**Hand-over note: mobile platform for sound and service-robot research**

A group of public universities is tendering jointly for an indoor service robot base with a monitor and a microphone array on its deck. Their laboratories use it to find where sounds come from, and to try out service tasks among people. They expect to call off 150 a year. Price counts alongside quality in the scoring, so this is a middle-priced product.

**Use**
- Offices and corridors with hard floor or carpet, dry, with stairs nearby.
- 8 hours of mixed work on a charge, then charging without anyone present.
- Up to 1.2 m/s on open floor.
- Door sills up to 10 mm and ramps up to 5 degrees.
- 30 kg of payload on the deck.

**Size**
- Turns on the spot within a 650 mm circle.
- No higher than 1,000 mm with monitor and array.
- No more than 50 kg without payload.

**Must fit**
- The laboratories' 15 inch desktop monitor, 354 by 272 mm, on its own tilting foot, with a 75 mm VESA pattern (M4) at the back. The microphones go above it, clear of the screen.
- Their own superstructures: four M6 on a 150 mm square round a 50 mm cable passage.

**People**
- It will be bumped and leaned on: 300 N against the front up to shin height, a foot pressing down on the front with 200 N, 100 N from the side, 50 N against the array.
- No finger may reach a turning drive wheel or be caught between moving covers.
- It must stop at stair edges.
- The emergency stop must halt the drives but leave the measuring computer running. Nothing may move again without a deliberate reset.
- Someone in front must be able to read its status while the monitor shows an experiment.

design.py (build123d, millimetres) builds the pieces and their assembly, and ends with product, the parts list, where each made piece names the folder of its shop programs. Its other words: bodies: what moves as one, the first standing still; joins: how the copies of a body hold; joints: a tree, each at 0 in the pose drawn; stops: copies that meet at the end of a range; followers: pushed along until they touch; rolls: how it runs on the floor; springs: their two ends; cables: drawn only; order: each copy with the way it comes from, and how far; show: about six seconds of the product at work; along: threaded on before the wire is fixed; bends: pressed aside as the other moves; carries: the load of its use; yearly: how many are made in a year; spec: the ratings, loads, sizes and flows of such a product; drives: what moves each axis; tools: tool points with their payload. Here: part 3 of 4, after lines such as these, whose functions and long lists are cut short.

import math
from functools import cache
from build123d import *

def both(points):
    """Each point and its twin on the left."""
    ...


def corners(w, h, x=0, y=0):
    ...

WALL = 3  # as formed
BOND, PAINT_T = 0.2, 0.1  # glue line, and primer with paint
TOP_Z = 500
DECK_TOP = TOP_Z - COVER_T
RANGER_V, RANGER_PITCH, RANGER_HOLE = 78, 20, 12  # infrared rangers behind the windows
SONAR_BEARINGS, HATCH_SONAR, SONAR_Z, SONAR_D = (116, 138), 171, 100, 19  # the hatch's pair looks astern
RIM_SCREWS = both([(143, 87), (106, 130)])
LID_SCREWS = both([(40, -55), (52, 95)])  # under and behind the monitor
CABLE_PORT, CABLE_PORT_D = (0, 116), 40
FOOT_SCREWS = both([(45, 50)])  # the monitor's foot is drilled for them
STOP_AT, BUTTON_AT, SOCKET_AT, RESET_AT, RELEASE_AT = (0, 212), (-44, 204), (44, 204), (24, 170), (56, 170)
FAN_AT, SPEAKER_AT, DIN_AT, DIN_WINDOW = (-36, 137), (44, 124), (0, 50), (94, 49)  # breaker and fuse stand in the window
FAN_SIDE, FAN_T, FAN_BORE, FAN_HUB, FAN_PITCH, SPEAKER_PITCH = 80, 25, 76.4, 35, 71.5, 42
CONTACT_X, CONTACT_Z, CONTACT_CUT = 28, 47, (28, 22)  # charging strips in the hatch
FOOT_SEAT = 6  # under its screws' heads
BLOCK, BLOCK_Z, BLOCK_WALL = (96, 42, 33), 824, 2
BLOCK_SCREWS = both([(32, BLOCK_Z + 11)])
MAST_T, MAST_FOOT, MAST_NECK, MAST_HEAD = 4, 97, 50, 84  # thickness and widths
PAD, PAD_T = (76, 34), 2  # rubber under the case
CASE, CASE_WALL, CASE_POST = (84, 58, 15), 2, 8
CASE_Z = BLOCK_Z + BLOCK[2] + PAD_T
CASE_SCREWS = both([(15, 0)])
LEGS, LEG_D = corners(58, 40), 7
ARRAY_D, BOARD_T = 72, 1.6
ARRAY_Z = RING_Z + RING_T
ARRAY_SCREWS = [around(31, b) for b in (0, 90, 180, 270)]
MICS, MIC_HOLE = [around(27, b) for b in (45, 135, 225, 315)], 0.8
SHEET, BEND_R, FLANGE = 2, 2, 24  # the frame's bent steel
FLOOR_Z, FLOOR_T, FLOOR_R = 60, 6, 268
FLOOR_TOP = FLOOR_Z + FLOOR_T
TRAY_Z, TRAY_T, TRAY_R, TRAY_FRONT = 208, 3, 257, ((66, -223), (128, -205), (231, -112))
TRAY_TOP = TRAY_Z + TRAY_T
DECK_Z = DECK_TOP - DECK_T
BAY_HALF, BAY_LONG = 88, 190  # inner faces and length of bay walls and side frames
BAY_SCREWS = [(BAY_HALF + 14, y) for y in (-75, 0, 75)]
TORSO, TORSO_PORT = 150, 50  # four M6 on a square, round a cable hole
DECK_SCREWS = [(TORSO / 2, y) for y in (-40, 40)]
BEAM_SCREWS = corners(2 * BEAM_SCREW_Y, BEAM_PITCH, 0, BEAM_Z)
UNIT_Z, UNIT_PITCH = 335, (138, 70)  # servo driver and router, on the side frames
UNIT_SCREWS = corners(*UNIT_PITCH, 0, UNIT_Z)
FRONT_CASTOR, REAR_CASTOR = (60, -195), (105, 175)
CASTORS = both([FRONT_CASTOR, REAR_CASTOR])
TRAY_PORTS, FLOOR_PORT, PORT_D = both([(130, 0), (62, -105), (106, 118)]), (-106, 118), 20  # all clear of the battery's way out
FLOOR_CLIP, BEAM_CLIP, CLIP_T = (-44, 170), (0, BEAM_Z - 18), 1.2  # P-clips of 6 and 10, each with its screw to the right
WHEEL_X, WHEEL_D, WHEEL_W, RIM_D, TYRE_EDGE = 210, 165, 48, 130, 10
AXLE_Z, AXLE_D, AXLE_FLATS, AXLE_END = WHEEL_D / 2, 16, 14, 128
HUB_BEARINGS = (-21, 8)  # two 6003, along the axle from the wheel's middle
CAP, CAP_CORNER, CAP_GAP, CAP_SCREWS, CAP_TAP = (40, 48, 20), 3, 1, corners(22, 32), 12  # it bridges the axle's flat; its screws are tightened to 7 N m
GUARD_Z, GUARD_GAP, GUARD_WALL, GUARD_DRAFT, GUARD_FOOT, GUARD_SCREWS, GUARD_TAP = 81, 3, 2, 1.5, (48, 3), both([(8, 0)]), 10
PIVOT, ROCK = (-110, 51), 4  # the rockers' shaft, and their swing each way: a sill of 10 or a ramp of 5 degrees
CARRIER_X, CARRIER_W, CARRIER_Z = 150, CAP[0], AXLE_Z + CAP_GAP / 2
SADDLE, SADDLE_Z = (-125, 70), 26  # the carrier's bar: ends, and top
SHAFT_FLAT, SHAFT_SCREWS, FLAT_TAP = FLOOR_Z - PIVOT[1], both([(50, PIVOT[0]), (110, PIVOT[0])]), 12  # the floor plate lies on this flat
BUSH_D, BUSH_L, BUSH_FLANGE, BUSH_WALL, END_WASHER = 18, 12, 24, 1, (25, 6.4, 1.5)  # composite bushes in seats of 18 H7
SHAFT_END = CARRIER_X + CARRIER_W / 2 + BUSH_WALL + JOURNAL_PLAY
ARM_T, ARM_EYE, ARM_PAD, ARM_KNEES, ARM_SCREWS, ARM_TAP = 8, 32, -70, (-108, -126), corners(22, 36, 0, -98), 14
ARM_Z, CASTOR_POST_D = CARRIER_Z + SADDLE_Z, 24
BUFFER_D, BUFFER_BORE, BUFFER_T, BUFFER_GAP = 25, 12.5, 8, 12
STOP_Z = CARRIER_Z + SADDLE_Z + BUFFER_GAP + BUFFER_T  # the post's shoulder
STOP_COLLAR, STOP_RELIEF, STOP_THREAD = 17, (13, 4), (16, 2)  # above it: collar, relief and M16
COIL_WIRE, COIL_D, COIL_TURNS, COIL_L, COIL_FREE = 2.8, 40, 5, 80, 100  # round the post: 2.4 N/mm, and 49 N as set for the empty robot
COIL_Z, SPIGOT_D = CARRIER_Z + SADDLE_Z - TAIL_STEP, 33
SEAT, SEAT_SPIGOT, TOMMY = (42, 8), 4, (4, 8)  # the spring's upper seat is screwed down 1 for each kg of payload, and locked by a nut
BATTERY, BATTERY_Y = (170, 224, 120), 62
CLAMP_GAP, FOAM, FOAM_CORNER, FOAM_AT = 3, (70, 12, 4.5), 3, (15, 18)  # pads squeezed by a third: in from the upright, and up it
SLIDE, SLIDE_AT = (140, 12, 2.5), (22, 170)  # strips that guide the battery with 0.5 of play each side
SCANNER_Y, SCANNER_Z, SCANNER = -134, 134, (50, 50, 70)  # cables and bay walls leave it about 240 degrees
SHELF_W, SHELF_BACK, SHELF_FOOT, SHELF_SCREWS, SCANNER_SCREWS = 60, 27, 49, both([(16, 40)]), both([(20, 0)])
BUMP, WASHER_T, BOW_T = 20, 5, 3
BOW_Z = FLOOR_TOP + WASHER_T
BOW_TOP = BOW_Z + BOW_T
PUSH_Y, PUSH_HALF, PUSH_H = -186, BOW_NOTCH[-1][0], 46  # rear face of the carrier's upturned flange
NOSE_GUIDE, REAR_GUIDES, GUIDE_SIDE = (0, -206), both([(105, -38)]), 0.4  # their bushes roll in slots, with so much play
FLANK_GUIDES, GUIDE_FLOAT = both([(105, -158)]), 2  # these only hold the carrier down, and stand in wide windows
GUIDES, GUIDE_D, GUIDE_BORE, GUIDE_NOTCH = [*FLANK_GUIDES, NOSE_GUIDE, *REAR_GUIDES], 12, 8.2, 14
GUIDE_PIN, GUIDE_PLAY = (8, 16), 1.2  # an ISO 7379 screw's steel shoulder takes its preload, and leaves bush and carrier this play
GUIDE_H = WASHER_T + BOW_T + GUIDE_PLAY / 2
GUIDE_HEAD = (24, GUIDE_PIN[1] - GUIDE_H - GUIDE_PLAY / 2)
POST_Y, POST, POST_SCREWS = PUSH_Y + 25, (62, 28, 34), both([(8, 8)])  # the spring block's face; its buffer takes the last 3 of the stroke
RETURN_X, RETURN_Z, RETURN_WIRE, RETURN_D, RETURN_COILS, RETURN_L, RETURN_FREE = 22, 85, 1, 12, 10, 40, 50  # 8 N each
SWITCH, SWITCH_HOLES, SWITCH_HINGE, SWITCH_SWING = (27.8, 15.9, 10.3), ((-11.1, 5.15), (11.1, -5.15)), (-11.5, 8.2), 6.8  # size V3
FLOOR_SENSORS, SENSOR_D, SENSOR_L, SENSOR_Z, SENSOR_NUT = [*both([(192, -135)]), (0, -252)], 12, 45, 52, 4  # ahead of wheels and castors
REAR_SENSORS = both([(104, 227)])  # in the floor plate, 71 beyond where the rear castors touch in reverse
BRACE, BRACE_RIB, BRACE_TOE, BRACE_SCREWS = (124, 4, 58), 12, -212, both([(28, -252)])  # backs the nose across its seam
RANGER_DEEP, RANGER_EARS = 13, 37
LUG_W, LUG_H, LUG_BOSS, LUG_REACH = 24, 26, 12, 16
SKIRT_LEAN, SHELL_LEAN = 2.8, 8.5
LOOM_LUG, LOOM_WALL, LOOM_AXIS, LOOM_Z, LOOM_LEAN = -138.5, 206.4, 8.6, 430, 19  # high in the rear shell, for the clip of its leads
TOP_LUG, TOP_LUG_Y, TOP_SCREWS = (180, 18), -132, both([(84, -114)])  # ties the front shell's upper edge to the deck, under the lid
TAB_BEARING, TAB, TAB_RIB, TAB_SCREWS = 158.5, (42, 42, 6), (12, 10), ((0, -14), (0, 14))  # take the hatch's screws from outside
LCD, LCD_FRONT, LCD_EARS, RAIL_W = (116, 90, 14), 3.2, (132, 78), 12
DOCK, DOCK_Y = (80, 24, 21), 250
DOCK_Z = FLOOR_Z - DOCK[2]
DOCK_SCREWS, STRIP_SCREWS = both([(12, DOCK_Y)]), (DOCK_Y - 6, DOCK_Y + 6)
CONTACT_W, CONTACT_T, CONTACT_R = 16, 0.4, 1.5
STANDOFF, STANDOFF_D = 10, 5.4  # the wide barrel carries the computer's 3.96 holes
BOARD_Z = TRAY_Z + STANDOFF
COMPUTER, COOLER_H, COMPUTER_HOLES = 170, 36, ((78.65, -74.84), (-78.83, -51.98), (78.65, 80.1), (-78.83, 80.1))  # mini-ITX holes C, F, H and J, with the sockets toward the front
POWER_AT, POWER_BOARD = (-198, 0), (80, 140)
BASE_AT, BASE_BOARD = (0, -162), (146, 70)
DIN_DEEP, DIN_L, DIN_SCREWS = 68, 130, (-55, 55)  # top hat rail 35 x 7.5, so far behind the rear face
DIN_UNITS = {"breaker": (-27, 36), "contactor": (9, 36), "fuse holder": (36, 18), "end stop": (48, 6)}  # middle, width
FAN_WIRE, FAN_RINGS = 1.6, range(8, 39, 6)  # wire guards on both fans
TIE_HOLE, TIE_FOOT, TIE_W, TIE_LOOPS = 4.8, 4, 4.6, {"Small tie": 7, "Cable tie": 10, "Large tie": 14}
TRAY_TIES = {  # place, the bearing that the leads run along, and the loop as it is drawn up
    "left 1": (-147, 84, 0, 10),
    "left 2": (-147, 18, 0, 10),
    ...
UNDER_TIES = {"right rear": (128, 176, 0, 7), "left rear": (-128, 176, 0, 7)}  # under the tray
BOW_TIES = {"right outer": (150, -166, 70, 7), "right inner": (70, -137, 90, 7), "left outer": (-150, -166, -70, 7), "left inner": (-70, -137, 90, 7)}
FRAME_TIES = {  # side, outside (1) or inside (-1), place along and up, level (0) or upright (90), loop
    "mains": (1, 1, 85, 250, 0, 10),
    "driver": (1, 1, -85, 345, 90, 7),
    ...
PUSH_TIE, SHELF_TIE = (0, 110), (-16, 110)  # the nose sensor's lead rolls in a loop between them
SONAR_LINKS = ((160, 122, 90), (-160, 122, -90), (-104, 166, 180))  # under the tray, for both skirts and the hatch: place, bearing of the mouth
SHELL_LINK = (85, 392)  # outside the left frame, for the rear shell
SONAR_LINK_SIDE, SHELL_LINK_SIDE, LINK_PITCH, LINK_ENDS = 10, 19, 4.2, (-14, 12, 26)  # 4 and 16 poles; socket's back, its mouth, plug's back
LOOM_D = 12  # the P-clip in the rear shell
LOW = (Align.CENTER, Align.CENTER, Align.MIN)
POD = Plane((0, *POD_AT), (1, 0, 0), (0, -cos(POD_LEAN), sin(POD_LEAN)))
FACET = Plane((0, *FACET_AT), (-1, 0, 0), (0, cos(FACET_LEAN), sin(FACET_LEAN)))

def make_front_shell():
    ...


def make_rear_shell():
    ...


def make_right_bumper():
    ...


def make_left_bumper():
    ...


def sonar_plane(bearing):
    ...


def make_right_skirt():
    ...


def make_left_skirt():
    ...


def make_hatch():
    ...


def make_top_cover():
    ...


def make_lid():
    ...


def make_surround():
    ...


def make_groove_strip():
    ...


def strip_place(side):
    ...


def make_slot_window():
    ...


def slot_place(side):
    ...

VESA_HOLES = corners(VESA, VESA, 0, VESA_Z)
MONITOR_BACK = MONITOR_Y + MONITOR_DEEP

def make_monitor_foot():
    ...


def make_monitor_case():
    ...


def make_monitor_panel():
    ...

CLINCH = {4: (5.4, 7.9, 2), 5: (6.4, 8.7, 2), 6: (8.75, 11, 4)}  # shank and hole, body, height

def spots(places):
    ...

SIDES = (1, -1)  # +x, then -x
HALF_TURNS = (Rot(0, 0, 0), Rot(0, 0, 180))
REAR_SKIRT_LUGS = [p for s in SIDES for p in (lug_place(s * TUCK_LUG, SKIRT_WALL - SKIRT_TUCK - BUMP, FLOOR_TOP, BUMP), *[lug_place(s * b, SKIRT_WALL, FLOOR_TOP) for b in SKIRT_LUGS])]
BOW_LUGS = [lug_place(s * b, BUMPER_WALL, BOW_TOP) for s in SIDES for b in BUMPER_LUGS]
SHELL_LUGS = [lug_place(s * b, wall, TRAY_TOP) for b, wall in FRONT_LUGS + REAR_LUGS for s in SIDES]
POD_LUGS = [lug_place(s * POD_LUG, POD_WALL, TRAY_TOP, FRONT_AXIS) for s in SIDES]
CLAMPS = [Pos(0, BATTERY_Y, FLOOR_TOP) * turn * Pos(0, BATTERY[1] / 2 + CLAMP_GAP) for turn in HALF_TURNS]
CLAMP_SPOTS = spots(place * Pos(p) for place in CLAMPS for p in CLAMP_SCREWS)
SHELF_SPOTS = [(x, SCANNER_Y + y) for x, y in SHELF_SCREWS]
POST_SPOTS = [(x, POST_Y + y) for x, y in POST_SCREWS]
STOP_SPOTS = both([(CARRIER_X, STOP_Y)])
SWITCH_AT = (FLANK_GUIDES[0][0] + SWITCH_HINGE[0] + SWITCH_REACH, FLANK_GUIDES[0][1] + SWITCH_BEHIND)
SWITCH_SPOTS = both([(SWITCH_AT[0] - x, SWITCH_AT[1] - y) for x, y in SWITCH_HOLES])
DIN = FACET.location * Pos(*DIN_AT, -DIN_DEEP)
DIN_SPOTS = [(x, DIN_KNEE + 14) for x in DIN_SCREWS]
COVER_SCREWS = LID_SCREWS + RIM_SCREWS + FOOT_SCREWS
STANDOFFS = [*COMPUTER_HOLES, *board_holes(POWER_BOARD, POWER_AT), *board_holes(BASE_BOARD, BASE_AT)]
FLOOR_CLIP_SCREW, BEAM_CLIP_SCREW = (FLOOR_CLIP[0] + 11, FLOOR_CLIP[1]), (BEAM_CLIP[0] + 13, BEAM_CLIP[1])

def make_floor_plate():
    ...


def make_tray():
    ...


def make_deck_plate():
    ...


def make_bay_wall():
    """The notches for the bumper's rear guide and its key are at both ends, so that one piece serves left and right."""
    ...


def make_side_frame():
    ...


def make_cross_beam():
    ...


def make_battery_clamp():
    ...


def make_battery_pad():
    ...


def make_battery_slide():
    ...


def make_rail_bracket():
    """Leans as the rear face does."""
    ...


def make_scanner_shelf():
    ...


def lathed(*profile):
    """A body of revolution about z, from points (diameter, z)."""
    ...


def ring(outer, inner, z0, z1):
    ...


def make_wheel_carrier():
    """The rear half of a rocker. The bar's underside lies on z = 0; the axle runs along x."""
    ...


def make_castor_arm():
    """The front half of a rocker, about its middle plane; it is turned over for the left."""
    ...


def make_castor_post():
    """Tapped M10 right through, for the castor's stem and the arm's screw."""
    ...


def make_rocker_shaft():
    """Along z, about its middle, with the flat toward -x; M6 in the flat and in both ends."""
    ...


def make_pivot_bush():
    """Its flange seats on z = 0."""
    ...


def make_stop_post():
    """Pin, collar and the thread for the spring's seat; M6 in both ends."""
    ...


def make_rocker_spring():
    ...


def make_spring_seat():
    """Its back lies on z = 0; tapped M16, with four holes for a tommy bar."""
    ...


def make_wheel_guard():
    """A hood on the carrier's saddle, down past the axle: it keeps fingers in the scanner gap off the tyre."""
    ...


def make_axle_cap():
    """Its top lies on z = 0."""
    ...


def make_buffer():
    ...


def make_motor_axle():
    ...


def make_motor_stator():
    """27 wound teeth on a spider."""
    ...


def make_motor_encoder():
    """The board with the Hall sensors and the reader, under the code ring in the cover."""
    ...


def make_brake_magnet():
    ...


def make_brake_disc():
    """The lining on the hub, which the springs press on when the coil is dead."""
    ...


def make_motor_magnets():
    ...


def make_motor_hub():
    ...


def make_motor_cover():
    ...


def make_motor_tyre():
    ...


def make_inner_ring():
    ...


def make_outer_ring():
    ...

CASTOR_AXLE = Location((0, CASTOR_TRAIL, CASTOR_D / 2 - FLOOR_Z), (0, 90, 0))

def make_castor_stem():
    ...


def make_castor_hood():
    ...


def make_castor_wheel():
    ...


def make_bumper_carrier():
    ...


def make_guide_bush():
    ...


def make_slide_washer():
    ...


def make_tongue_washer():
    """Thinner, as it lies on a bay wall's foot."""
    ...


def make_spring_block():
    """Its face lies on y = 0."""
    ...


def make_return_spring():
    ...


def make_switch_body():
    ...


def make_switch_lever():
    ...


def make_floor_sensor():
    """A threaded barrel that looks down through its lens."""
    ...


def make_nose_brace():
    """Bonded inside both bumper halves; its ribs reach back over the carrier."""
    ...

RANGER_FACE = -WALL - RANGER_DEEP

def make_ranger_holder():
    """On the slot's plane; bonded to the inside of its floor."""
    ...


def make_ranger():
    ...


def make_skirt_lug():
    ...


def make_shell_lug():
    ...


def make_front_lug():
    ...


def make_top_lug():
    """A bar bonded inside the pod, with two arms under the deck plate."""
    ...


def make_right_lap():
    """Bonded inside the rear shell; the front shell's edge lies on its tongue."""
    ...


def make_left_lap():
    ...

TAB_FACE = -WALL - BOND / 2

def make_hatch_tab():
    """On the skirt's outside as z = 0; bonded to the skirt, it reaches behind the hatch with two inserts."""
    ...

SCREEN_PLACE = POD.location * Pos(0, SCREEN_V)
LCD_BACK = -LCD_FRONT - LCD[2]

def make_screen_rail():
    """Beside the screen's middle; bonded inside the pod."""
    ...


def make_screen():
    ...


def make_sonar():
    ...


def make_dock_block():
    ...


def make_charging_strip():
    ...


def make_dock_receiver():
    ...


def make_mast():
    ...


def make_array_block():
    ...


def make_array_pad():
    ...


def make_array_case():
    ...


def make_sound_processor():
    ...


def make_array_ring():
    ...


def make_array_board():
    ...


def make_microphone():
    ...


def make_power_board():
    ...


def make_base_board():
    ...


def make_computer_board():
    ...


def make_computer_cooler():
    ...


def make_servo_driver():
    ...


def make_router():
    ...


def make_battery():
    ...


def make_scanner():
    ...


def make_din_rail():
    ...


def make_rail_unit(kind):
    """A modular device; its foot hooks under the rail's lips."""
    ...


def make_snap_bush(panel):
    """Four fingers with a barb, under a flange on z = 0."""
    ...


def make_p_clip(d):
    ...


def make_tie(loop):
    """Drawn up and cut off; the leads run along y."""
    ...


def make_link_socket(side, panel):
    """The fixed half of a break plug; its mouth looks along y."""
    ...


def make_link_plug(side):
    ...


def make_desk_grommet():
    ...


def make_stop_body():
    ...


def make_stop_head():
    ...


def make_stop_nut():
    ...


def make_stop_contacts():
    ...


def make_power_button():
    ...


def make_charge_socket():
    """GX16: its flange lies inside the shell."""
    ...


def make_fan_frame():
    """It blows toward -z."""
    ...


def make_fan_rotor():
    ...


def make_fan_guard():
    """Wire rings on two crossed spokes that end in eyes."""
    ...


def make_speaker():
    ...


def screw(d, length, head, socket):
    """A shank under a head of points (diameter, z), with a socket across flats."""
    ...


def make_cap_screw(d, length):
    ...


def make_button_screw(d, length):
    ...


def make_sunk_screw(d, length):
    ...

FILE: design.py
@cache
def make_shoulder_screw():
    """Its shoulder stands on z = 0."""
    d, long = GUIDE_PIN
    return screw(6, 11, [(6, -2.6), (4.6, -2.6), (4.6, 0), (d, 0), (d, long), (13, long), (13, long + 5), (12, long + 5.5)], 4)


@cache
def make_thumb_screw():
    with BuildPart() as body:
        add(lathed((0, -8), (4, -8), (5, -7.5), (5, 0), (10, 0), (10, 7.5), (19, 7.5), (20, 8), (20, 11), (19, 11.5), (0, 11.5)))
        with PolarLocations(10, 24):
            Box(0.6, 0.6, 24, rotation=(0, 0, 45), mode=Mode.SUBTRACT)
    return body.part


@cache
def make_tapping_screw(d, length):
    head = 1.9 * d
    with BuildPart() as body:
        add(lathed((0, -length), (0.2 * d, -length), (d, 0.8 * d - length), (d, 0), (head, 0), (head, 0.48 * d), (0.65 * head, 0.83 * d), (0, 0.83 * d)))
        with Locations((0, 0, 0.35 * d)):  # cross recess
            with PolarLocations(0, 2, angular_range=180):
                Box(d, 0.2 * d, d, align=LOW, mode=Mode.SUBTRACT)
    return body.part


@cache
def make_nut(d, flats, high):
    with BuildPart() as nut:
        with BuildSketch():
            RegularPolygon(flats / 2, 6, major_radius=False)
            Circle(d / 2, mode=Mode.SUBTRACT)
        extrude(amount=high)
    return nut.part


@cache
def make_lock_nut(d, flats, hexagon, high):
    with BuildPart() as nut:
        add(make_nut(d, flats, hexagon))
        add(lathed((d, hexagon), (0.94 * flats, hexagon), (0.8 * flats, high), (d, high)))  # collar with the nylon ring
    return nut.part


@cache
def make_clinch_nut(d):
    shank, body, high = CLINCH[d]
    return lathed((d, -0.9), (shank, -0.9), (shank, 0), (body, 0), (body, high), (d, high))


@cache
def make_sleeve(outer, bore, z0, z1):
    """Standoffs, inserts, spacers and washers."""
    return ring(outer, bore, z0, z1)


# ---------------------------------------------------------------- Places

FLIP = Rot(180, 0, 0)


def above(places, z):
    return [Pos(x, y, z) for x, y in places]


def below(places, z):
    return [Pos(x, y, z) * FLIP for x, y in places]


def twice(places):
    """On the right, and the same turned round to the left."""
    return [turn * p for turn in HALF_TURNS for p in places]


def across(places, x, way):
    """On a plane square to x, facing +x (1) or -x (-1)."""
    return [Location((x, y, z), (0, 90 * way, 0)) for y, z in places]


def paired(places, x, way):
    """The same on the right and on the left."""
    return across(places, x, way) + across(places, -x, -way)


def backward(places, y):
    return [Location((x, y, z), (-90, 0, 0)) for x, z in places]


def on_facet(at, deep=0):
    return FACET.location * Pos(*at, -deep)


HUBS = twice(across([(0, AXLE_Z)], WHEEL_X, 1))
HUB_RINGS = [hub * Pos(0, 0, z) for hub in HUBS for z in HUB_BEARINGS]
CARRIERS = above(both([(CARRIER_X, 0)]), CARRIER_Z)
GUARDS = twice(CARRIERS[:1])
ARMS = [Location((s * CARRIER_X, 0, ARM_Z + ARM_T / 2), (0, turn, 0)) for s, turn in zip(SIDES, (0, 180))]
BUSHES = [p for s in SIDES for p in (Pos(s * CARRIER_X, 0) * q for q in paired([PIVOT], CARRIER_W / 2, 1))]
BUFFERS = above(STOP_SPOTS, FLOOR_TOP) + below(STOP_SPOTS, STOP_Z) + backward([(0, RETURN_Z)], POST_Y - BUFFER_T)
WALL_SPOTS = spots(twice(above(BAY_SCREWS, 0)))
SWITCHES = [Location((x, y, BOW_TOP + SWITCH[2] / 2), turn) for (x, y), turn in zip(both([SWITCH_AT]), ((0, 0, 180), (180, 0, 0)))]
PADS = [CLAMPS[0] * Pos(0, -FOAM_AT[0], BATTERY[2] + CLAMP_GAP) * FLIP, *[clamp * Location((0, 0, FOAM_AT[1]), (90, 0, 0)) for clamp in CLAMPS]]
SLIDES = [Plane((s * BAY_HALF, *SLIDE_AT), (0, 1, 0), (-s, 0, 0)).location for s in SIDES]
RETURNS = backward(both([(RETURN_X, RETURN_Z)]), PUSH_Y)
LOW_LUGS = BOW_LUGS + REAR_SKIRT_LUGS
TABS = [sonar_plane(s * TAB_BEARING).location * turn for s, turn in zip(SIDES, HALF_TURNS)]
SLOTS = [slot_place(s) for s in SIDES]
SONARS = [sonar_plane(s * b).location for s in SIDES for b in (*SONAR_BEARINGS, HATCH_SONAR)]
UNITS = twice([Plane((BAY_HALF + SHEET, 0, UNIT_Z), (0, 1, 0), (1, 0, 0)).location])
RAIL_SPOTS = [DIN * Pos(x, 0) for x in DIN_SCREWS]
COOLER_FAN = Pos(0, 0, BOARD_Z + BOARD_T + COOLER_H)
FAN = on_facet(FAN_AT, WALL) * FLIP
FAN_SPOTS = corners(FAN_PITCH, FAN_PITCH, *FAN_AT)
SPEAKER_SPOTS, SPEAKER_DEEP = corners(SPEAKER_PITCH, SPEAKER_PITCH, *SPEAKER_AT), WALL + 3.8
ARRAY_TOP = ARRAY_Z + BOARD_T
SEATS = below(STOP_SPOTS, COIL_Z + COIL_L + SEAT[1])
SENSOR_NUTS = above(FLOOR_SENSORS, BOW_TOP) + below(FLOOR_SENSORS, BOW_Z) + above(REAR_SENSORS, FLOOR_TOP) + below(REAR_SENSORS, FLOOR_Z)
LOOM = Pos(0, LOOM_AXIS, LOOM_Z) * Rot(0, 0, LOOM_LUG) * Pos(0, -LOOM_WALL) * Rot(SHELL_LEAN - LOOM_LEAN, 0, 0) * Pos(0, LUG_REACH)
LOOM_CLIP = LOOM * Rot(0, 0, 90 - LOOM_LUG) * FLIP * Pos(-LOOM_D / 2 - 8, 0)


def on_frame(side, face, y, z, turn):
    """On a side frame's web, with y level or upright."""
    return Plane((side * (BAY_HALF + SHEET * (face > 0)), y, z), (0, 0, -side * face), (side * face, 0, 0)).location * Rot(0, 0, side * face * turn)

TIES = {  # what carries it, place, loop
    **{name: ("Tray-1", Pos(x, y, TRAY_TOP) * Rot(0, 0, b), loop) for name, (x, y, b, loop) in TRAY_TIES.items()},
    **{name: ("Tray-1", Pos(x, y, TRAY_Z) * Rot(0, 0, b) * FLIP, loop) for name, (x, y, b, loop) in UNDER_TIES.items()},
    **{name: ("Bumper carrier-1", Pos(x, y, BOW_TOP) * Rot(0, 0, b), loop) for name, (x, y, b, loop) in BOW_TIES.items()},
    **{name: (f"Side frame-{1 if at[0] > 0 else 2}", on_frame(*at), loop) for name, (*at, loop) in FRAME_TIES.items()},
    "push": ("Bumper carrier-1", Plane((PUSH_TIE[0], PUSH_Y, PUSH_TIE[1]), (0, 0, 1), (0, 1, 0)).location, 7),
    "shelf": ("Scanner shelf-1", Plane((SHELF_TIE[0], SCANNER_Y + SHELF_BACK - SHEET, SHELF_TIE[1]), (0, 0, 1), (0, -1, 0)).location, 7),
}
LINKS = [Pos(x, y, TRAY_Z) * Rot(0, 0, b) * FLIP for x, y, b in SONAR_LINKS]
MAIN_LINK = on_frame(-1, 1, *SHELL_LINK, 90)


def ties(piece):
    return [(host, place) for host, place, loop in TIES.values() if loop == TIE_LOOPS[piece]]


if __name__ == "__main__":
    clinch4, clinch5, insert = make_clinch_nut(4), make_clinch_nut(5), make_sleeve(5, 4, -8, 0)
    m4x8, m4x10, m4x12, m5x10, tapping = *[make_button_screw(4, long) for long in (8, 10, 12)], make_button_screw(5, 10), make_tapping_screw(2.9, 9.5)
    assembly = Compound(children=[
        make_floor_plate(),  # Floor plate-1
        *[p * make_bay_wall() for p in HALF_TURNS],  # Bay wall
        *[p * clinch5 for p in above(WALL_SPOTS, FLOOR_TOP + SHEET) + below(WALL_SPOTS, TRAY_Z - SHEET)],  # Wall nut
        *[p * m5x10 for p in below(WALL_SPOTS, FLOOR_Z)],  # Wall screw
        make_tray(),  # Tray-1
        *[p * make_snap_bush(TRAY_T) for p in above(TRAY_PORTS, TRAY_TOP)],  # Tray grommet
        Pos(*FLOOR_PORT, FLOOR_TOP) * make_snap_bush(FLOOR_T),  # Floor grommet-1
        *[p * make_side_frame() for p in HALF_TURNS],  # Side frame
        *[p * m5x10 for p in above(WALL_SPOTS, TRAY_TOP + SHEET)],  # Frame screw
        *[p * clinch4 for p in twice(below(DECK_SCREWS, DECK_Z - SHEET))],  # Frame nut
        *[p * make_clinch_nut(6) for p in twice(below([(TORSO / 2, s * TORSO / 2) for s in SIDES], DECK_Z - SHEET))],  # Torso nut
        *[p * make_cross_beam() for p in HALF_TURNS],  # Cross beam
        *[p * clinch5 for p in twice(across(BEAM_SCREWS, BAY_HALF - SHEET, -1))],  # Beam nut
        *[p * make_button_screw(5, 8) for p in twice(across(BEAM_SCREWS, BAY_HALF + SHEET, 1))],  # Beam screw
        backward([BEAM_CLIP], BAY_LONG / 2)[0] * make_p_clip(10),  # Beam clip-1
        backward([BEAM_CLIP_SCREW], BAY_LONG / 2 - SHEET)[0] * FLIP * clinch4,  # Clip nut-1
        Pos(*FLOOR_CLIP, FLOOR_Z) * FLIP * make_p_clip(6),  # Floor clip-1
        *[p * m4x8 for p in backward([BEAM_CLIP_SCREW], BAY_LONG / 2 + 2 * CLIP_T) + below([FLOOR_CLIP_SCREW], FLOOR_Z - 2 * CLIP_T)],  # Clip screw
        make_deck_plate(),  # Deck plate-1
        *[p * make_sunk_screw(4, 10) for p in above(both(DECK_SCREWS), DECK_TOP)],  # Deck screw
        *[p * clinch4 for p in below(COVER_SCREWS, DECK_Z)],  # Deck nut
        *[p * make_castor_stem() for p in above(CASTORS, FLOOR_Z)],  # Castor stem
        *[p * make_castor_hood() for p in above(CASTORS, FLOOR_Z)],  # Castor hood
        *[p * CASTOR_AXLE * way * make_castor_wheel() for p in above(CASTORS, FLOOR_Z) for way in (Pos(), FLIP)],  # Castor wheel
        *[p * make_lock_nut(10, 16, 8.4, 11.4) for p in above(both([REAR_CASTOR]), FLOOR_TOP)],  # Castor nut
        across([PIVOT], 0, 1)[0] * make_rocker_shaft(),  # Rocker shaft-1
        *[p * make_sunk_screw(6, 16) for p in above(SHAFT_SCREWS, FLOOR_TOP)],  # Shaft screw
        *[p * make_wheel_carrier() for p in CARRIERS],  # Wheel carrier
        *[p * make_pivot_bush() for p in BUSHES],  # Pivot bush
        *[p * make_sleeve(*END_WASHER[:2], 0, END_WASHER[2]) for p in paired([PIVOT], SHAFT_END, 1)],  # End washer
        *[p * make_button_screw(6, 16) for p in paired([PIVOT], SHAFT_END + END_WASHER[2], 1)],  # End screw
        *[p * make_castor_arm() for p in ARMS],  # Castor arm
        *[p * q * make_cap_screw(6, 20) for p in CARRIERS for q in above(ARM_SCREWS, SADDLE_Z + ARM_T)],  # Arm screw
        *[p * make_castor_post() for p in above(both([FRONT_CASTOR]), FLOOR_Z)],  # Castor post
        *[p * make_button_screw(10, 25) for p in above(both([FRONT_CASTOR]), ARM_Z + ARM_T)],  # Castor screw
        *[p * make_stop_post() for p in above(STOP_SPOTS, FLOOR_TOP)],  # Stop post
        *[p * make_button_screw(6, 16) for p in below(STOP_SPOTS, FLOOR_Z) + above(STOP_SPOTS, TRAY_TOP)],  # Post screw
        *[p * make_buffer() for p in BUFFERS],  # Buffer
        *[p * make_rocker_spring() for p in above(STOP_SPOTS, COIL_Z)],  # Rocker spring
        *[p * make_spring_seat() for p in SEATS],  # Spring seat
        *[p * FLIP * make_nut(STOP_THREAD[0], 24, 8) for p in SEATS],  # Seat nut
        *[p * make_wheel_guard() for p in GUARDS],  # Wheel guard
        *[p * q * m4x10 for p in GUARDS for q in above(GUARD_SCREWS, SADDLE_Z + GUARD_FOOT[1])],  # Guard screw
        *[p * Pos(0, 0, -CAP_GAP) * make_axle_cap() for p in CARRIERS],  # Axle cap
        *[p * q * make_cap_screw(6, 30) for p in CARRIERS for q in below(CAP_SCREWS, -CAP_GAP - CAP[2])],  # Cap screw
        *[p * make_motor_axle() for p in HUBS],  # Motor axle
        *[p * make_motor_stator() for p in HUBS],  # Motor stator
        *[p * make_motor_encoder() for p in HUBS],  # Motor encoder
        *[p * make_brake_magnet() for p in HUBS],  # Brake magnet
        *[p * make_brake_disc() for p in HUBS],  # Brake disc
        *[p * make_inner_ring() for p in HUB_RINGS],  # Bearing inner ring
        *[p * make_outer_ring() for p in HUB_RINGS],  # Bearing outer ring
        *[p * make_motor_magnets() for p in HUBS],  # Motor rotor
        *[p * make_motor_hub() for p in HUBS],  # Motor hub
        *[p * make_motor_cover() for p in HUBS],  # Motor cover
        *[p * make_motor_tyre() for p in HUBS],  # Tyre
        Pos(0, BATTERY_Y, FLOOR_TOP) * make_battery(),  # Battery-1
        *[p * make_battery_clamp() for p in CLAMPS],  # Battery clamp
        *[p * make_battery_pad() for p in PADS],  # Battery pad
        *[p * make_battery_slide() for p in SLIDES],  # Battery slide
        *[p * make_thumb_screw() for p in above(CLAMP_SPOTS[:2], FLOOR_TOP + SHEET)],  # Thumb screw
        *[p * make_button_screw(5, 8) for p in above(CLAMP_SPOTS[2:], FLOOR_TOP + SHEET)],  # Clamp screw
        *[p * make_button_screw(5, 8) for p in above(SHELF_SPOTS, FLOOR_TOP + SHEET)],  # Bracket screw
        Pos(0, SCANNER_Y, FLOOR_TOP) * make_scanner_shelf(),  # Scanner shelf-1
        Pos(0, SCANNER_Y, SCANNER_Z) * make_scanner(),  # Scanner-1
        *[Pos(0, SCANNER_Y) * p * make_button_screw(3, 8) for p in below(SCANNER_SCREWS, SCANNER_Z - SHEET)],  # Scanner screw
        make_bumper_carrier(),  # Bumper carrier-1
        *[p * make_slide_washer() for p in above([*FLANK_GUIDES, NOSE_GUIDE], FLOOR_TOP)],  # Slide washer
        *[p * make_tongue_washer() for p in above(REAR_GUIDES, FLOOR_TOP + SHEET)],  # Tongue washer
        *[p * make_guide_bush() for p in below(GUIDES, FLOOR_TOP + GUIDE_H + GUIDE_HEAD[1])],  # Guide bush
        *[p * make_shoulder_screw() for p in above(GUIDES, FLOOR_TOP)],  # Guide screw
        *[p * make_nut(6, 10, 3.2) for p in below(GUIDES, FLOOR_Z)],  # Guide nut
        *[p * Pos(0, 0, -BOW_T) * FLIP * clinch4 for p in RETURNS],  # Pilot nut
        *[p * make_cap_screw(4, 6) for p in RETURNS],  # Spring pilot
        *[p * make_return_spring() for p in RETURNS],  # Return spring
        Pos(0, POST_Y, FLOOR_TOP) * make_spring_block(),  # Spring block-1
        *[p * make_cap_screw(4, 40) for p in above(POST_SPOTS, FLOOR_TOP + POST[2])],  # Block screw
        *[p * make_switch_body() for p in SWITCHES],  # Bumper switch
        *[p * make_switch_lever() for p in SWITCHES],  # Switch lever
        *[p * make_cap_screw(3, 16) for p in above(SWITCH_SPOTS, BOW_TOP + SWITCH[2])],  # Switch screw
        *[p * make_nut(3, 5.5, 2.4) for p in below(SWITCH_SPOTS, BOW_Z)],  # Switch nut
        *[p * make_floor_sensor() for p in above(FLOOR_SENSORS + REAR_SENSORS, SENSOR_Z)],  # Floor sensor
        *[p * make_nut(SENSOR_D, 17, SENSOR_NUT) for p in SENSOR_NUTS],  # Sensor nut
        make_right_bumper(),  # Right bumper-1
        make_left_bumper(),  # Left bumper-1
        make_nose_brace(),  # Nose brace-1
        *[p * insert for p in below(BRACE_SCREWS, BOW_TOP)],  # Brace insert
        *[p * Pos(0, 0, BOND) * make_slot_window() for p in SLOTS],  # Slot window
        *[p * make_ranger_holder() for p in SLOTS],  # Ranger holder
        *[p * make_ranger() for p in SLOTS],  # Ranger
        *[p * q * tapping for p in SLOTS for q in below([(0, RANGER_V + s * RANGER_EARS / 2) for s in SIDES], RANGER_FACE - 1.5)],  # Ranger screw
        make_right_skirt(),  # Right skirt-1
        make_left_skirt(),  # Left skirt-1
        make_hatch(),  # Hatch-1
        *[p * make_hatch_tab() for p in TABS],  # Hatch tab
        *[p * q * insert for p in TABS for q in above(TAB_SCREWS, TAB_FACE)],  # Tab insert
        *[p * q * m4x10 for p in TABS for q in above(TAB_SCREWS, PAINT_T)],  # Hatch screw
        *[p * make_sonar() for p in SONARS],  # Sonar
        *[p * make_skirt_lug() for p in LOW_LUGS],  # Skirt lug
        *[p * FLIP * insert for p in LOW_LUGS],  # Skirt insert
        *[p * m4x10 for p in below(spots(BOW_LUGS) + BRACE_SCREWS, BOW_Z)],  # Bumper screw
        *[p * m4x12 for p in below(spots(REAR_SKIRT_LUGS), FLOOR_Z)],  # Skirt screw
        make_dock_block(),  # Dock block-1
        *[p * make_cap_screw(4, 25) for p in below(DOCK_SCREWS, DOCK_Z)],  # Dock screw
        *[Pos(s * CONTACT_X, 0) * make_charging_strip() for s in SIDES],  # Charging strip
        *[p * tapping for p in below(both([(CONTACT_X, y) for y in STRIP_SCREWS]), DOCK_Z - CONTACT_T)],  # Strip screw
        backward([(0, CONTACT_Z)], DOCK_Y + DOCK[1] / 2)[0] * make_dock_receiver(),  # Dock receiver-1
        *[p * make_sleeve(STANDOFF_D, 3, 0, STANDOFF) for p in above(STANDOFFS, TRAY_Z)],  # Standoff
        *[p * make_button_screw(3, 6) for p in above(STANDOFFS, BOARD_Z + BOARD_T)],  # Board screw
        Pos(0, 0, BOARD_Z) * make_computer_board(),  # Computer-1
        Pos(0, 0, BOARD_Z + BOARD_T) * make_computer_cooler(),  # Computer cooler-1
        COOLER_FAN * make_fan_frame(),  # Cooler fan-1
        COOLER_FAN * make_fan_rotor(),  # Cooler rotor-1
        COOLER_FAN * Pos(0, 0, FAN_T) * make_fan_guard(),  # Cooler guard-1
        Pos(*POWER_AT, BOARD_Z) * make_power_board(),  # Power board-1
        Pos(*BASE_AT, BOARD_Z) * make_base_board(),  # Base board-1
        make_rail_bracket(),  # Rail bracket-1
        DIN * make_din_rail(),  # Rail-1
        *[p * clinch4 for p in below(DIN_SPOTS, TRAY_Z) + [q * Pos(0, 0, -SHEET) * FLIP for q in RAIL_SPOTS]],  # Rail nut
        *[p * m4x8 for p in above(DIN_SPOTS, TRAY_TOP + SHEET) + [q * Pos(0, 0, 1) for q in RAIL_SPOTS]],  # Rail screw
        DIN * Pos(DIN_UNITS["breaker"][0], 0) * make_rail_unit("breaker"),  # Breaker-1
        DIN * Pos(DIN_UNITS["contactor"][0], 0) * make_rail_unit("contactor"),  # Contactor-1
        DIN * Pos(DIN_UNITS["fuse holder"][0], 0) * make_rail_unit("fuse holder"),  # Fuse holder-1
        *[DIN * Pos(s * DIN_UNITS["end stop"][0], 0) * make_rail_unit("end stop") for s in SIDES],  # End stop
        UNITS[0] * make_servo_driver(),  # Servo driver-1
        UNITS[1] * make_router(),  # Router-1
        *[p * clinch4 for p in twice(across(UNIT_SCREWS, BAY_HALF, -1))],  # Unit nut
        *[p * m4x8 for p in twice(across(UNIT_SCREWS, BAY_HALF + SHEET + 3, 1))],  # Unit screw
        *[p * make_tie(TIE_LOOPS["Small tie"]) for _, p in ties("Small tie")],  # Small tie
        *[p * make_tie(TIE_LOOPS["Cable tie"]) for _, p in ties("Cable tie")],  # Cable tie
        *[p * make_tie(TIE_LOOPS["Large tie"]) for _, p in ties("Large tie")],  # Large tie
        *[p * make_link_socket(SONAR_LINK_SIDE, TRAY_T) for p in LINKS],  # Sonar socket
        *[p * make_link_plug(SONAR_LINK_SIDE) for p in LINKS],  # Sonar plug
        MAIN_LINK * make_link_socket(SHELL_LINK_SIDE, SHEET),  # Shell socket-1
        MAIN_LINK * make_link_plug(SHELL_LINK_SIDE),  # Shell plug-1
        make_front_shell(),  # Front shell-1
        make_top_cover(),  # Top cover-1
        POD.location * Pos(0, 0, BOND / 2) * make_surround(),  # Surround-1
        *[strip_place(s) * make_groove_strip() for s in SIDES],  # Groove strip
        *[SCREEN_PLACE * turn * make_screen_rail() for turn in HALF_TURNS],  # Screen rail
        SCREEN_PLACE * make_screen(),  # Screen-1
        *[SCREEN_PLACE * p * tapping for p in below(corners(*LCD_EARS), LCD_BACK - BOARD_T)],  # Screen screw
        make_rear_shell(),  # Rear shell-1
        *[p * make_shell_lug() for p in [*SHELL_LUGS, LOOM]],  # Shell lug
        *[p * make_front_lug() for p in POD_LUGS],  # Front lug
        make_top_lug(),  # Top lug-1
        *[p * insert for p in above(TOP_SCREWS, DECK_Z)],  # Top insert
        *[p * make_sunk_screw(4, 12) for p in above(TOP_SCREWS, DECK_TOP)],  # Top screw
        make_right_lap(),  # Right lap-1
        make_left_lap(),  # Left lap-1
        *[p * FLIP * insert for p in [*SHELL_LUGS, LOOM, *POD_LUGS]],  # Shell insert
        *[p * m4x10 for p in below(spots(SHELL_LUGS + POD_LUGS), TRAY_Z)],  # Shell screw
        *[p * m4x12 for p in above(RIM_SCREWS, TOP_Z)],  # Rim screw
        LOOM_CLIP * make_p_clip(LOOM_D),  # Loom clip-1
        LOOM * FLIP * Pos(0, 0, 2 * CLIP_T) * m4x10,  # Loom screw-1
        on_facet(STOP_AT) * make_stop_body(),  # Stop button-1
        on_facet(STOP_AT) * make_stop_head(),  # Stop head-1
        on_facet(STOP_AT) * make_stop_nut(),  # Stop nut-1
        on_facet(STOP_AT) * make_stop_contacts(),  # Stop contacts-1
        on_facet(BUTTON_AT) * make_power_button(),  # Power button-1
        on_facet(BUTTON_AT, WALL + 3) * make_nut(19, 22, 3),  # Button nut-1
        on_facet(RESET_AT) * make_power_button(),  # Reset button-1
        on_facet(RELEASE_AT) * make_power_button(),  # Release button-1
        *[on_facet(p, WALL + 3) * make_nut(19, 22, 3) for p in (RESET_AT, RELEASE_AT)],  # Panel nut
        on_facet(SOCKET_AT, WALL) * make_charge_socket(),  # Charge socket-1
        on_facet(SOCKET_AT) * make_nut(16, 18, 2),  # Socket nut-1
        FAN * make_fan_frame(),  # Fan-1
        FAN * make_fan_rotor(),  # Fan rotor-1
        FAN * Pos(0, 0, FAN_T) * make_fan_guard(),  # Fan guard-1
        *[on_facet(p) * make_button_screw(4, 40) for p in FAN_SPOTS],  # Fan screw
        *[on_facet(p, WALL + FAN_T + FAN_WIRE) * FLIP * make_lock_nut(4, 7, 3.2, 5) for p in FAN_SPOTS],  # Fan nut
        on_facet(SPEAKER_AT, SPEAKER_DEEP) * make_speaker(),  # Loudspeaker-1
        *[on_facet(p, WALL) * make_sleeve(6, 3.2, -3, 0) for p in SPEAKER_SPOTS],  # Speaker spacer
        *[on_facet(p) * make_button_screw(3, 12) for p in SPEAKER_SPOTS],  # Speaker screw
        *[on_facet(p, SPEAKER_DEEP) * FLIP * make_lock_nut(3, 5.5, 2.4, 4) for p in SPEAKER_SPOTS],  # Speaker nut
        make_lid(),  # Lid-1
        *[p * make_sunk_screw(4, 12) for p in above(LID_SCREWS, TOP_Z)],  # Lid screw
        Pos(*CABLE_PORT, TOP_Z) * make_desk_grommet(),  # Lid grommet-1
        make_monitor_foot(),  # Monitor foot-1
        *[p * make_cap_screw(4, 20) for p in above(FOOT_SCREWS, TOP_Z + FOOT_SEAT)],  # Foot screw
        make_monitor_case(),  # Monitor-1
        make_monitor_panel(),  # Monitor panel-1
        make_mast(),  # Mast-1
        *[p * m4x10 for p in backward(VESA_HOLES + BLOCK_SCREWS, MONITOR_BACK + MAST_T)],  # Mast screw
        make_array_block(),  # Array block-1
        *[p * insert for p in backward(BLOCK_SCREWS, MONITOR_BACK)],  # Block insert
        Pos(0, 0, CASE_Z - PAD_T) * make_array_pad(),  # Array pad-1
        Pos(0, 0, CASE_Z) * make_array_case(),  # Array case-1
        *[p * tapping for p in below(CASE_SCREWS, CASE_Z - PAD_T - BLOCK_WALL)],  # Case screw
        Pos(0, 0, CASE_Z + CASE_POST) * make_sound_processor(),  # Sound processor-1
        make_array_ring(),  # Array ring-1
        *[p * make_tapping_screw(2.9, 13) for p in below(LEGS, CASE_Z + 3)],  # Leg screw
        Pos(0, 0, ARRAY_Z) * make_array_board(),  # Array board-1
        *[p * make_tapping_screw(2, 6) for p in above(ARRAY_SCREWS, ARRAY_TOP)],  # Array screw
        *[p * make_microphone() for p in above(MICS, ARRAY_TOP)],  # Microphone
    ])


# ---------------------------------------------------------------- Product

UP, DOWN, RIGHT, LEFT, FRONT, BACK = [0, 0, 1], [0, 0, -1], [1, 0, 0], [-1, 0, 0], [0, -1, 0], [0, 1, 0]


def n(name, last, first=1, step=1):
    return [f"{name}-{k}" for k in range(first, last + 1, step)]


def share(name, each, k):
    """The k-th set of so many copies."""
    return n(name, each * k, each * (k - 1) + 1)


def xyz(vector):
    return [round(v, 3) + 0.0 for v in vector]


def point(place, *at):
    return xyz((place * Pos(*at)).position)


def way(place, *along):
    return xyz((place * Pos(*along)).position - place.position)


def made(name, material, finish, **more):
    return {name: {"folder": name.lower().replace(" ", "_"), "material": material, "finish": finish, **more}}


def standard(size, *names):
    return {name: {"bought": size} for name in names}


def unit(sold_as, *parts):
    """Each part: name, material, finish, grams, and its threads."""
    return {name: {"bought": sold_as, "material": material, "finish": finish, "grams": grams, **({"threads": threads} if threads else {})} for name, material, finish, grams, *threads in parts}


def thread(male, d, pitch, start, end):
    return {"male": male, "d": d, "pitch": pitch, "from": list(start), "to": list(end)}


def joined(names, to, kind):
    return [[name, to, kind] for name in names]


def put(names, come_from=None, travel=30, **more):
    return {"put": [names] if isinstance(names, str) else names, **({"from": come_from, "travel": travel} if come_from else {}), **more}


def group(name, *steps):
    return {"group": name, "steps": list(steps)}


HALVES = ((1, "right", RIGHT, LEFT), (2, "left", LEFT, RIGHT))  # number, name, outward, inward
WHITE, BLACK, FRAME_FINISH = "#f1efe9 paint", "black plastic", "#1c1c1e paint"
OUT, IN = way(FACET.location, 0, 0, 1), way(FACET.location, 0, 0, -1)
POD_OUT, POD_IN = way(POD.location, 0, 0, 1), way(POD.location, 0, 0, -1)

PIECES = {
    **{name: entry for shell in ("Front shell", "Rear shell", "Top cover", "Lid", "Right bumper", "Left bumper", "Right skirt", "Left skirt", "Hatch") for name, entry in made(shell, "ABS", WHITE).items()},
    **made("Surround", "acrylic", "#0b0b0c plastic"),
    **made("Groove strip", "acrylic", "#55565c plastic"),
    **made("Slot window", "acrylic", "#14101a plastic"),
    **made("Floor plate", "mild steel S235", FRAME_FINISH),
    **made("Castor arm", "mild steel S235", FRAME_FINISH),
    **made("Bumper carrier", "mild steel S235", FRAME_FINISH),
    **{name: entry for bent in ("Bay wall", "Side frame", "Cross beam", "Battery clamp", "Scanner shelf", "Rail bracket") for name, entry in made(bent, "steel DC01", FRAME_FINISH).items()},
    **made("Tray", "aluminium 5052-H32", "black anodised aluminium"),
    **made("Deck plate", "aluminium 5052-H32", "black anodised aluminium"),
    **made("Mast", "aluminium 5052-H32", "black anodised aluminium"),
    **made("Wheel carrier", "aluminium 6061-T6", "aluminium"),
    **made("Axle cap", "aluminium 6061-T6", "aluminium"),
    **made("Castor post", "aluminium 6061-T6", "aluminium"),
    **made("Stop post", "aluminium 6061-T6", "aluminium", threads=[thread(True, *STOP_THREAD, (0, 0, TRAY_Z - FLOOR_TOP), (0, 0, STOP_Z - FLOOR_TOP + STOP_COLLAR + STOP_RELIEF[1]))]),
    **made("Spring seat", "free-cutting steel 11SMnPb30", "zinc steel", threads=[thread(False, *STOP_THREAD, (0, 0, 0), (0, 0, SEAT[1] + SEAT_SPIGOT))]),
    **made("Rocker spring", "spring steel", "zinc steel"),
    **made("Rocker shaft", "steel C45", "ground steel"),
    **made("Guide bush", "acetal (POM)", "white plastic"),
    **made("Slide washer", "acetal (POM)", "white plastic"),
    **made("Tongue washer", "acetal (POM)", "white plastic"),
    **made("Return spring", "spring steel", "zinc steel"),
    **made("Buffer", "rubber", "black rubber"),
    **made("Battery pad", "foam", "black foam"),
    **made("Battery slide", "ABS", BLACK),
    **made("Array pad", "rubber", "black rubber"),
    **made("Charging strip", "phosphor bronze", "nickel", flexible=True),
    **{name: entry for printed in ("Skirt lug", "Shell lug", "Front lug", "Top lug", "Right lap", "Left lap", "Hatch tab", "Nose brace", "Screen rail", "Ranger holder", "Spring block", "Dock block") for name, entry in made(printed, "ABS", BLACK).items()},

    **made("Wheel guard", "ABS", BLACK),
    **made("Array block", "PA12", BLACK),
    **made("Array case", "PA12", "#efe9dc plastic"),
    **made("Array ring", "PA12", "#efe9dc plastic"),
    **made("Power board", "FR4", "green plastic"),
    **made("Base board", "FR4", "green plastic"),
    **made("Array board", "FR4", "#2a2723 plastic"),
    **unit(
        "brushless servo hub motor 6.5 inch, 24 V 160 W, 8 N m, 200 rpm, 1400 line encoder, with a spring-applied brake of 6 N m, 20 to 30 V 10 W",
        ("Motor axle", "steel", "steel", 115),
        ("Motor stator", "electrical steel", "copper", 1450),
        ("Motor encoder", "FR4", "green plastic", 25),
        ("Brake magnet", "steel", "zinc steel", 185),
        ("Brake disc", "steel with a friction lining", "blackened steel", 60),
        ("Bearing inner ring", "bearing steel", "ground steel", 14),
        ("Bearing outer ring", "bearing steel", "ground steel", 25),
        ("Motor rotor", "steel", "nickel", 330),
        ("Motor hub", "aluminium", "black paint", 300),
        ("Motor cover", "aluminium", "black paint", 155),
        ("Tyre", "polyurethane rubber", "black rubber", 440),
    ),
    **unit(
        "twin-wheel apparatus castor 50, enclosed swivel, stem M10 x 20, 60 kg",
        ("Castor stem", "zinc steel", "zinc steel", 24, thread(True, 10, 1.5, (0, 0, 0), (0, 0, 20))),
        ("Castor hood", "zinc alloy", "grey paint", 210),
        ("Castor wheel", "pa6 with a soft tread", "dark grey plastic", 36),
    ),
    **unit("flanged composite bush 16 x 18 x 12, flange 24", ("Pivot bush", "mild steel strip with sintered bronze and PTFE lining", "tin-plated steel", 6.3)),
    **unit("shoulder screw 8 x 16, M6, ISO 7379, 12.9", ("Guide screw", "alloy steel 12.9", "blackened steel", 13.5, thread(True, 6, 1, (0, 0, -2.6), (0, 0, -11)))),
    **unit("large or penny washer M6, 25 x 1.5, zinc steel", ("End washer", "mild steel", "zinc steel", 5.4)),
    **unit("knurled thumb screw M5 x 8, with collar, head 20 x 11.5", ("Thumb screw", "stainless steel 303", "stainless steel", 15.2, thread(True, 5, 0.8, (0, 0, 0), (0, 0, -8)))),
    **unit("self-clinching standoff M3 x 10, barrel 5.4, through thread, steel", ("Standoff", "zinc steel", "zinc steel", 1.3, thread(False, 3, 0.5, (0, 0, STANDOFF), (0, 0, 0)))),
    **unit("LiFePO4 battery 25.6 V 30 Ah, 40 A, with handle, protection board, thermistor and charge gauge on CAN", ("Battery", "cells in an ABS case", "#27508f plastic", 7000)),
    **unit("laser scanner 270 degrees, 10 m, 12 V 4 W, Ethernet", ("Scanner", "PC", "#121214 plastic", 130, *[thread(False, 3, 0.5, (x, y, 0), (x, y, 7)) for x, y in SCANNER_SCREWS])),
    **unit("microswitch size V3 with a 26 mm lever, 5 A", ("Bumper switch", "pbt", BLACK, 6.1), ("Switch lever", "stainless steel 304", "stainless steel", 0.62)),
    **unit(
        "diffuse infrared proximity switch M12, range set to 80 mm, 5 V 15 mA, open collector",
        ("Floor sensor", "nickel brass", "nickel", 22, thread(True, SENSOR_D, 1, (0, 0, 0), (0, 0, SENSOR_L - 5))),
        ("Sensor nut", "nickel brass", "nickel", 4.5, thread(False, SENSOR_D, 1, (0, 0, 0), (0, 0, SENSOR_NUT))),
    ),
    **unit("infrared ranger 100 to 800 mm, 5 V 30 mA", ("Ranger", "ABS", BLACK, 4)),
    **unit("ultrasonic sensor 19 mm, push-in, 5 V 20 mA, I2C", ("Sonar", "ABS", "white plastic", 9)),
    **unit("infrared docking receiver 38 kHz, for an 8 mm hole, 5 V", ("Dock receiver", "PC", BLACK, 2)),
    **unit(
        "industrial mini-ITX computer, 9 to 36 V 35 W, with RS-232, line output and a guarded fan cooler",
        ("Computer", "FR4", "#1d5a34 plastic", 520),
        ("Computer cooler", "aluminium", "aluminium", 310),
        ("Cooler fan", "pbt", BLACK, 43.5),
        ("Cooler rotor", "pbt", "dark grey plastic", 30),
        ("Cooler guard", "steel wire", "nickel", 17),
    ),
    **unit("two-channel servo driver 20 to 48 V, 2 x 15 A, 30 A peak, CAN, with terminals for the brakes", ("Servo driver", "aluminium", "#2b2b2e paint", 430)),
    **unit("wireless router 12 V 4 W", ("Router", "steel", "grey paint", 380)),
    **unit("top hat rail 35 x 7.5, 130 long", ("Rail", "zinc steel", "zinc steel", 46)),
    **unit("miniature circuit breaker, 2 poles, 40 A DC, rail clip", ("Breaker", "pa6", "light grey plastic", 230)),
    **unit("contactor 40 A DC, wide-range coil 18 to 32 V 3 W, rail clip", ("Contactor", "pa6", "light grey plastic", 240)),
    **unit("fuse holder with a 10 x 38 fuse, 6 A, rail clip", ("Fuse holder", "pa6", "light grey plastic", 65)),
    **unit("end clamp for a top hat rail, 6 wide, rail clip", ("End stop", "pa6", "grey plastic", 8)),
    **unit("LCD module 5 inch, 640 x 480, HDMI, 5 V 2 W", ("Screen", "glass", "#6c6f70 plastic", 150)),
    **unit(
        "emergency stop button for a 22 mm hole, mushroom head 40, twist release, 2 NC, 3 A",
        ("Stop button", "pa6", "yellow plastic", 14, thread(True, 22, 1.5, (0, 0, -13), (0, 0, -0.5))),
        ("Stop head", "pa6", "red plastic", 14),
        ("Stop nut", "pa6", "grey plastic", 4, thread(False, 22, 1.5, (0, 0, -WALL - 6), (0, 0, -WALL))),
        ("Stop contacts", "pa6", "grey plastic", 28),
    ),
    **unit(
        "latching push button for a 19 mm hole, stainless, 5 A",
        ("Power button", "stainless steel 304", "stainless steel", 25, thread(True, 19, 1, (0, 0, 0), (0, 0, -16))),
        ("Button nut", "nickel brass", "nickel", 4.2, thread(False, 19, 1, (0, 0, 0), (0, 0, 3))),
    ),
    **unit(
        "momentary push button for a 19 mm hole, stainless, 5 A",
        *[(name, "stainless steel 304", "stainless steel", 25, thread(True, 19, 1, (0, 0, 0), (0, 0, -16))) for name in ("Reset button", "Release button")],
        ("Panel nut", "nickel brass", "nickel", 4.2, thread(False, 19, 1, (0, 0, 0), (0, 0, 3))),
    ),
    **unit(
        "panel socket GX16, 2 pins, 7 A",
        ("Charge socket", "zinc alloy", "nickel", 11.7, thread(True, 16, 1, (0, 0, 0), (0, 0, 11.5))),
        ("Socket nut", "brass", "nickel", 1.4, thread(False, 16, 1, (0, 0, 0), (0, 0, 2))),
    ),
    **unit("axial fan 80 x 80 x 25, 12 V 2.2 W, 64 m3/h", ("Fan", "pbt", BLACK, 43.5), ("Fan rotor", "pbt", "dark grey plastic", 30)),
    **unit("wire finger guard 80, holes on a 71.5 square", ("Fan guard", "steel wire", "nickel", 17)),
    **unit("loudspeaker 52 mm, 4 ohm, 5 W", ("Loudspeaker", "zinc steel", "blackened steel", 106)),
    **unit(
        "desktop monitor 15 inch, 12 V 15 W, on its foot with a torque hinge of 3 N m",
        ("Monitor foot", "ABS", "#0c0c0d plastic", 650),
        ("Monitor", "ABS", "#121212 plastic", 1250, *[thread(False, 4, 0.7, (x, MONITOR_BACK, z), (x, MONITOR_BACK - 10, z)) for x, z in VESA_HOLES]),
        ("Monitor panel", "glass", "#17130f plastic", 950),
    ),
    **unit("USB sound processor, 4 inputs, 5 V 0.5 W", ("Sound processor", "FR4", "#23231f plastic", 18)),
    **unit("electret microphone 9.7 mm with pins, 2 V 0.5 mA", ("Microphone", "aluminium", "aluminium", 0.7)),
    **{name: {"bought": f"nylon snap grommet for a 20 mm hole, {panel} mm panel", "material": "pa6", "finish": BLACK, "grams": 0.8, "flexible": True} for name, panel in (("Tray grommet", TRAY_T), ("Floor grommet", FLOOR_T))},
    **unit("desk cable grommet 40, flange 48, open, black", ("Lid grommet", "abs", BLACK, 5.8)),
    **unit("nylon P-clip 10 mm, 10 wide, M4, black", ("Beam clip", "pa6", BLACK, 0.85)),
    **unit("nylon P-clip 6 mm, 10 wide, M4, black", ("Floor clip", "pa6", BLACK, 0.65)),
    **unit("nylon P-clip 12 mm, 10 wide, M4, black", ("Loom clip", "pa6", BLACK, 0.95)),
    **{name: {"bought": f"push-mount nylon cable tie 4.6 x {long}, for a 4.8 hole in a panel to 3 mm", "material": "pa6", "finish": BLACK, "grams": 0.7, "flexible": True} for name, long in zip(TIE_LOOPS, (100, 130, 160))},
    **unit("latching inline connector, 4 poles, 5 A, on a push-mount clip", ("Sonar socket", "pa6", "white plastic", 3), ("Sonar plug", "pa6", "white plastic", 2)),
    **unit("latching inline connector, 16 poles, 8 A, on a push-mount clip", ("Shell socket", "pa6", "white plastic", 10), ("Shell plug", "pa6", "white plastic", 8)),
    **unit("nylon spacer 3.2 x 6 x 3", ("Speaker spacer", "pa6", "white plastic", 0.1)),
    **standard("CLINCH M4", "Frame nut", "Deck nut", "Pilot nut", "Rail nut", "Unit nut", "Clip nut"),
    **standard("CLINCH M5", "Wall nut", "Beam nut"),
    **standard("CLINCH M6", "Torso nut"),
    **standard("INSERT M4x8", "Skirt insert", "Shell insert", "Brace insert", "Tab insert", "Top insert", "Block insert"),
    **standard("ISO7380 M3x6", "Board screw"),
    **standard("ISO7380 M3x8", "Scanner screw"),
    **standard("ISO7380 M3x12", "Speaker screw"),
    **standard("ISO7380 M4x8", "Rail screw", "Unit screw", "Clip screw"),
    **standard("ISO7380 M4x10", "Guard screw", "Bumper screw", "Shell screw", "Hatch screw", "Mast screw", "Loom screw"),
    **standard("ISO7380 M4x12", "Skirt screw", "Rim screw"),
    **standard("ISO7380 M4x40", "Fan screw"),
    **standard("ISO7380 M5x8", "Beam screw", "Clamp screw", "Bracket screw"),
    **standard("ISO7380 M5x10", "Frame screw", "Wall screw"),
    **standard("ISO7380 M6x16", "Post screw", "End screw"),
    **standard("ISO7380 M10x25", "Castor screw"),
    **standard("ISO4762 M3x16", "Switch screw"),
    **standard("ISO4762 M4x6", "Spring pilot"),
    **standard("ISO4762 M4x20", "Foot screw"),
    **standard("ISO4762 M4x25", "Dock screw"),
    **standard("ISO4762 M4x40", "Block screw"),
    **standard("ISO4762 M6x20", "Arm screw"),
    **standard("ISO4762 M6x30", "Cap screw"),
    **standard("ISO10642 M4x10", "Deck screw"),
    **standard("ISO10642 M4x12", "Lid screw", "Top screw"),
    **standard("ISO10642 M6x16", "Shaft screw"),
    **standard("TAPPING 2x6", "Array screw"),
    **standard("TAPPING 2.9x9.5", "Ranger screw", "Strip screw", "Screen screw", "Case screw"),
    **standard("TAPPING 2.9x13", "Leg screw"),
    **standard("ISO10511 M3", "Speaker nut"),
    **standard("ISO10511 M4", "Fan nut"),
    **standard("ISO7040 M10", "Castor nut"),
    **standard("ISO4032 M3", "Switch nut"),
    **standard("ISO4035 M6", "Guide nut"),
    **standard("ISO4035 M16", "Seat nut"),
}


def motor_fixed(k):
    return [f"Motor axle-{k}", f"Motor stator-{k}", f"Motor encoder-{k}", f"Brake magnet-{k}", *share("Bearing inner ring", 2, k)]


def motor_turning(k):
    return [f"Tyre-{k}", f"Motor hub-{k}", f"Motor cover-{k}", f"Motor rotor-{k}", f"Brake disc-{k}", *share("Bearing outer ring", 2, k)]


def castor(k):
    return [f"Castor stem-{k}", f"Castor hood-{k}", *share("Castor wheel", 2, k)]


def wall_nuts(k):
    """Those in the foot of a bay wall, and those in its top."""
    return share("Wall nut", 3, k), share("Wall nut", 3, k + 2)


def beam_nuts(k):
    """Those at the right and at the left end of a beam."""
    return share("Beam nut", 2, 3 - k), share("Beam nut", 2, 2 + k)


def ties_on(host):
    """Name and place of each tie that a piece carries."""
    return {f"{piece}-{k}": place for piece in TIE_LOOPS for k, (on, place) in enumerate(ties(piece), 1) if on == host}


LOW_PANELS = ("Right bumper-1", "Left bumper-1", "Right skirt-1", "Left skirt-1")
PANEL_LUGS = ((1, 2), (3, 4), (5, 6, 7), (8, 9, 10))
CASTOR_HOSTS = ("right carrier", "chassis", "left carrier", "chassis")
ARRAY = ["Array block-1", *n("Block insert", 2), "Array pad-1", "Array case-1", *n("Case screw", 2), "Sound processor-1", "Array ring-1", *n("Leg screw", 4), "Array board-1", *n("Array screw", 4), *n("Microphone", 4)]
BODIES = {
    "chassis": ["Floor plate-1"],
    **{
        f"{side} carrier": [
            *[f"{name}-{k}" for name in ("Wheel carrier", "Axle cap", "Wheel guard", "Castor arm", "Castor post", "Castor screw")],
            *[c for name, each in (("Guard screw", 2), ("Cap screw", 4), ("Pivot bush", 2), ("Arm screw", 4)) for c in share(name, each, k)],
            f"Castor stem-{2 * k - 1}",
            *motor_fixed(k),
        ]
        for k, side, *_ in HALVES
    },
    **{f"{side} wheel": motor_turning(k) for k, side, *_ in HALVES},
    **{f"castor {k}": [f"Castor hood-{k}"] for k in range(1, 5)},
    **{f"castor wheel {k}": [f"Castor wheel-{k}"] for k in range(1, 9)},
    "bumper": [
        "Bumper carrier-1",
        *LOW_PANELS[:2],
        "Nose brace-1",
        *[c for name in ("Pilot nut", "Spring pilot", "Slot window", "Ranger holder", "Ranger", "Bumper switch", "Brace insert") for c in n(name, 2)],
        *[c for name in ("Ranger screw", "Skirt lug", "Skirt insert", "Switch screw", "Switch nut") for c in n(name, 4)],
        *n("Floor sensor", 3),
        *n("Sensor nut", 6),
        *n("Bumper screw", 6),
        *ties_on("Bumper carrier-1"),
    ],
    **{f"{side} lever": [f"Switch lever-{k}"] for k, side, *_ in HALVES},
    "monitor": ["Monitor-1", "Monitor panel-1", "Mast-1", *n("Mast screw", 6), *ARRAY],
    "stop head": ["Stop head-1"],
    "fan rotor": ["Fan rotor-1"],
    "cooler rotor": ["Cooler rotor-1"],
}
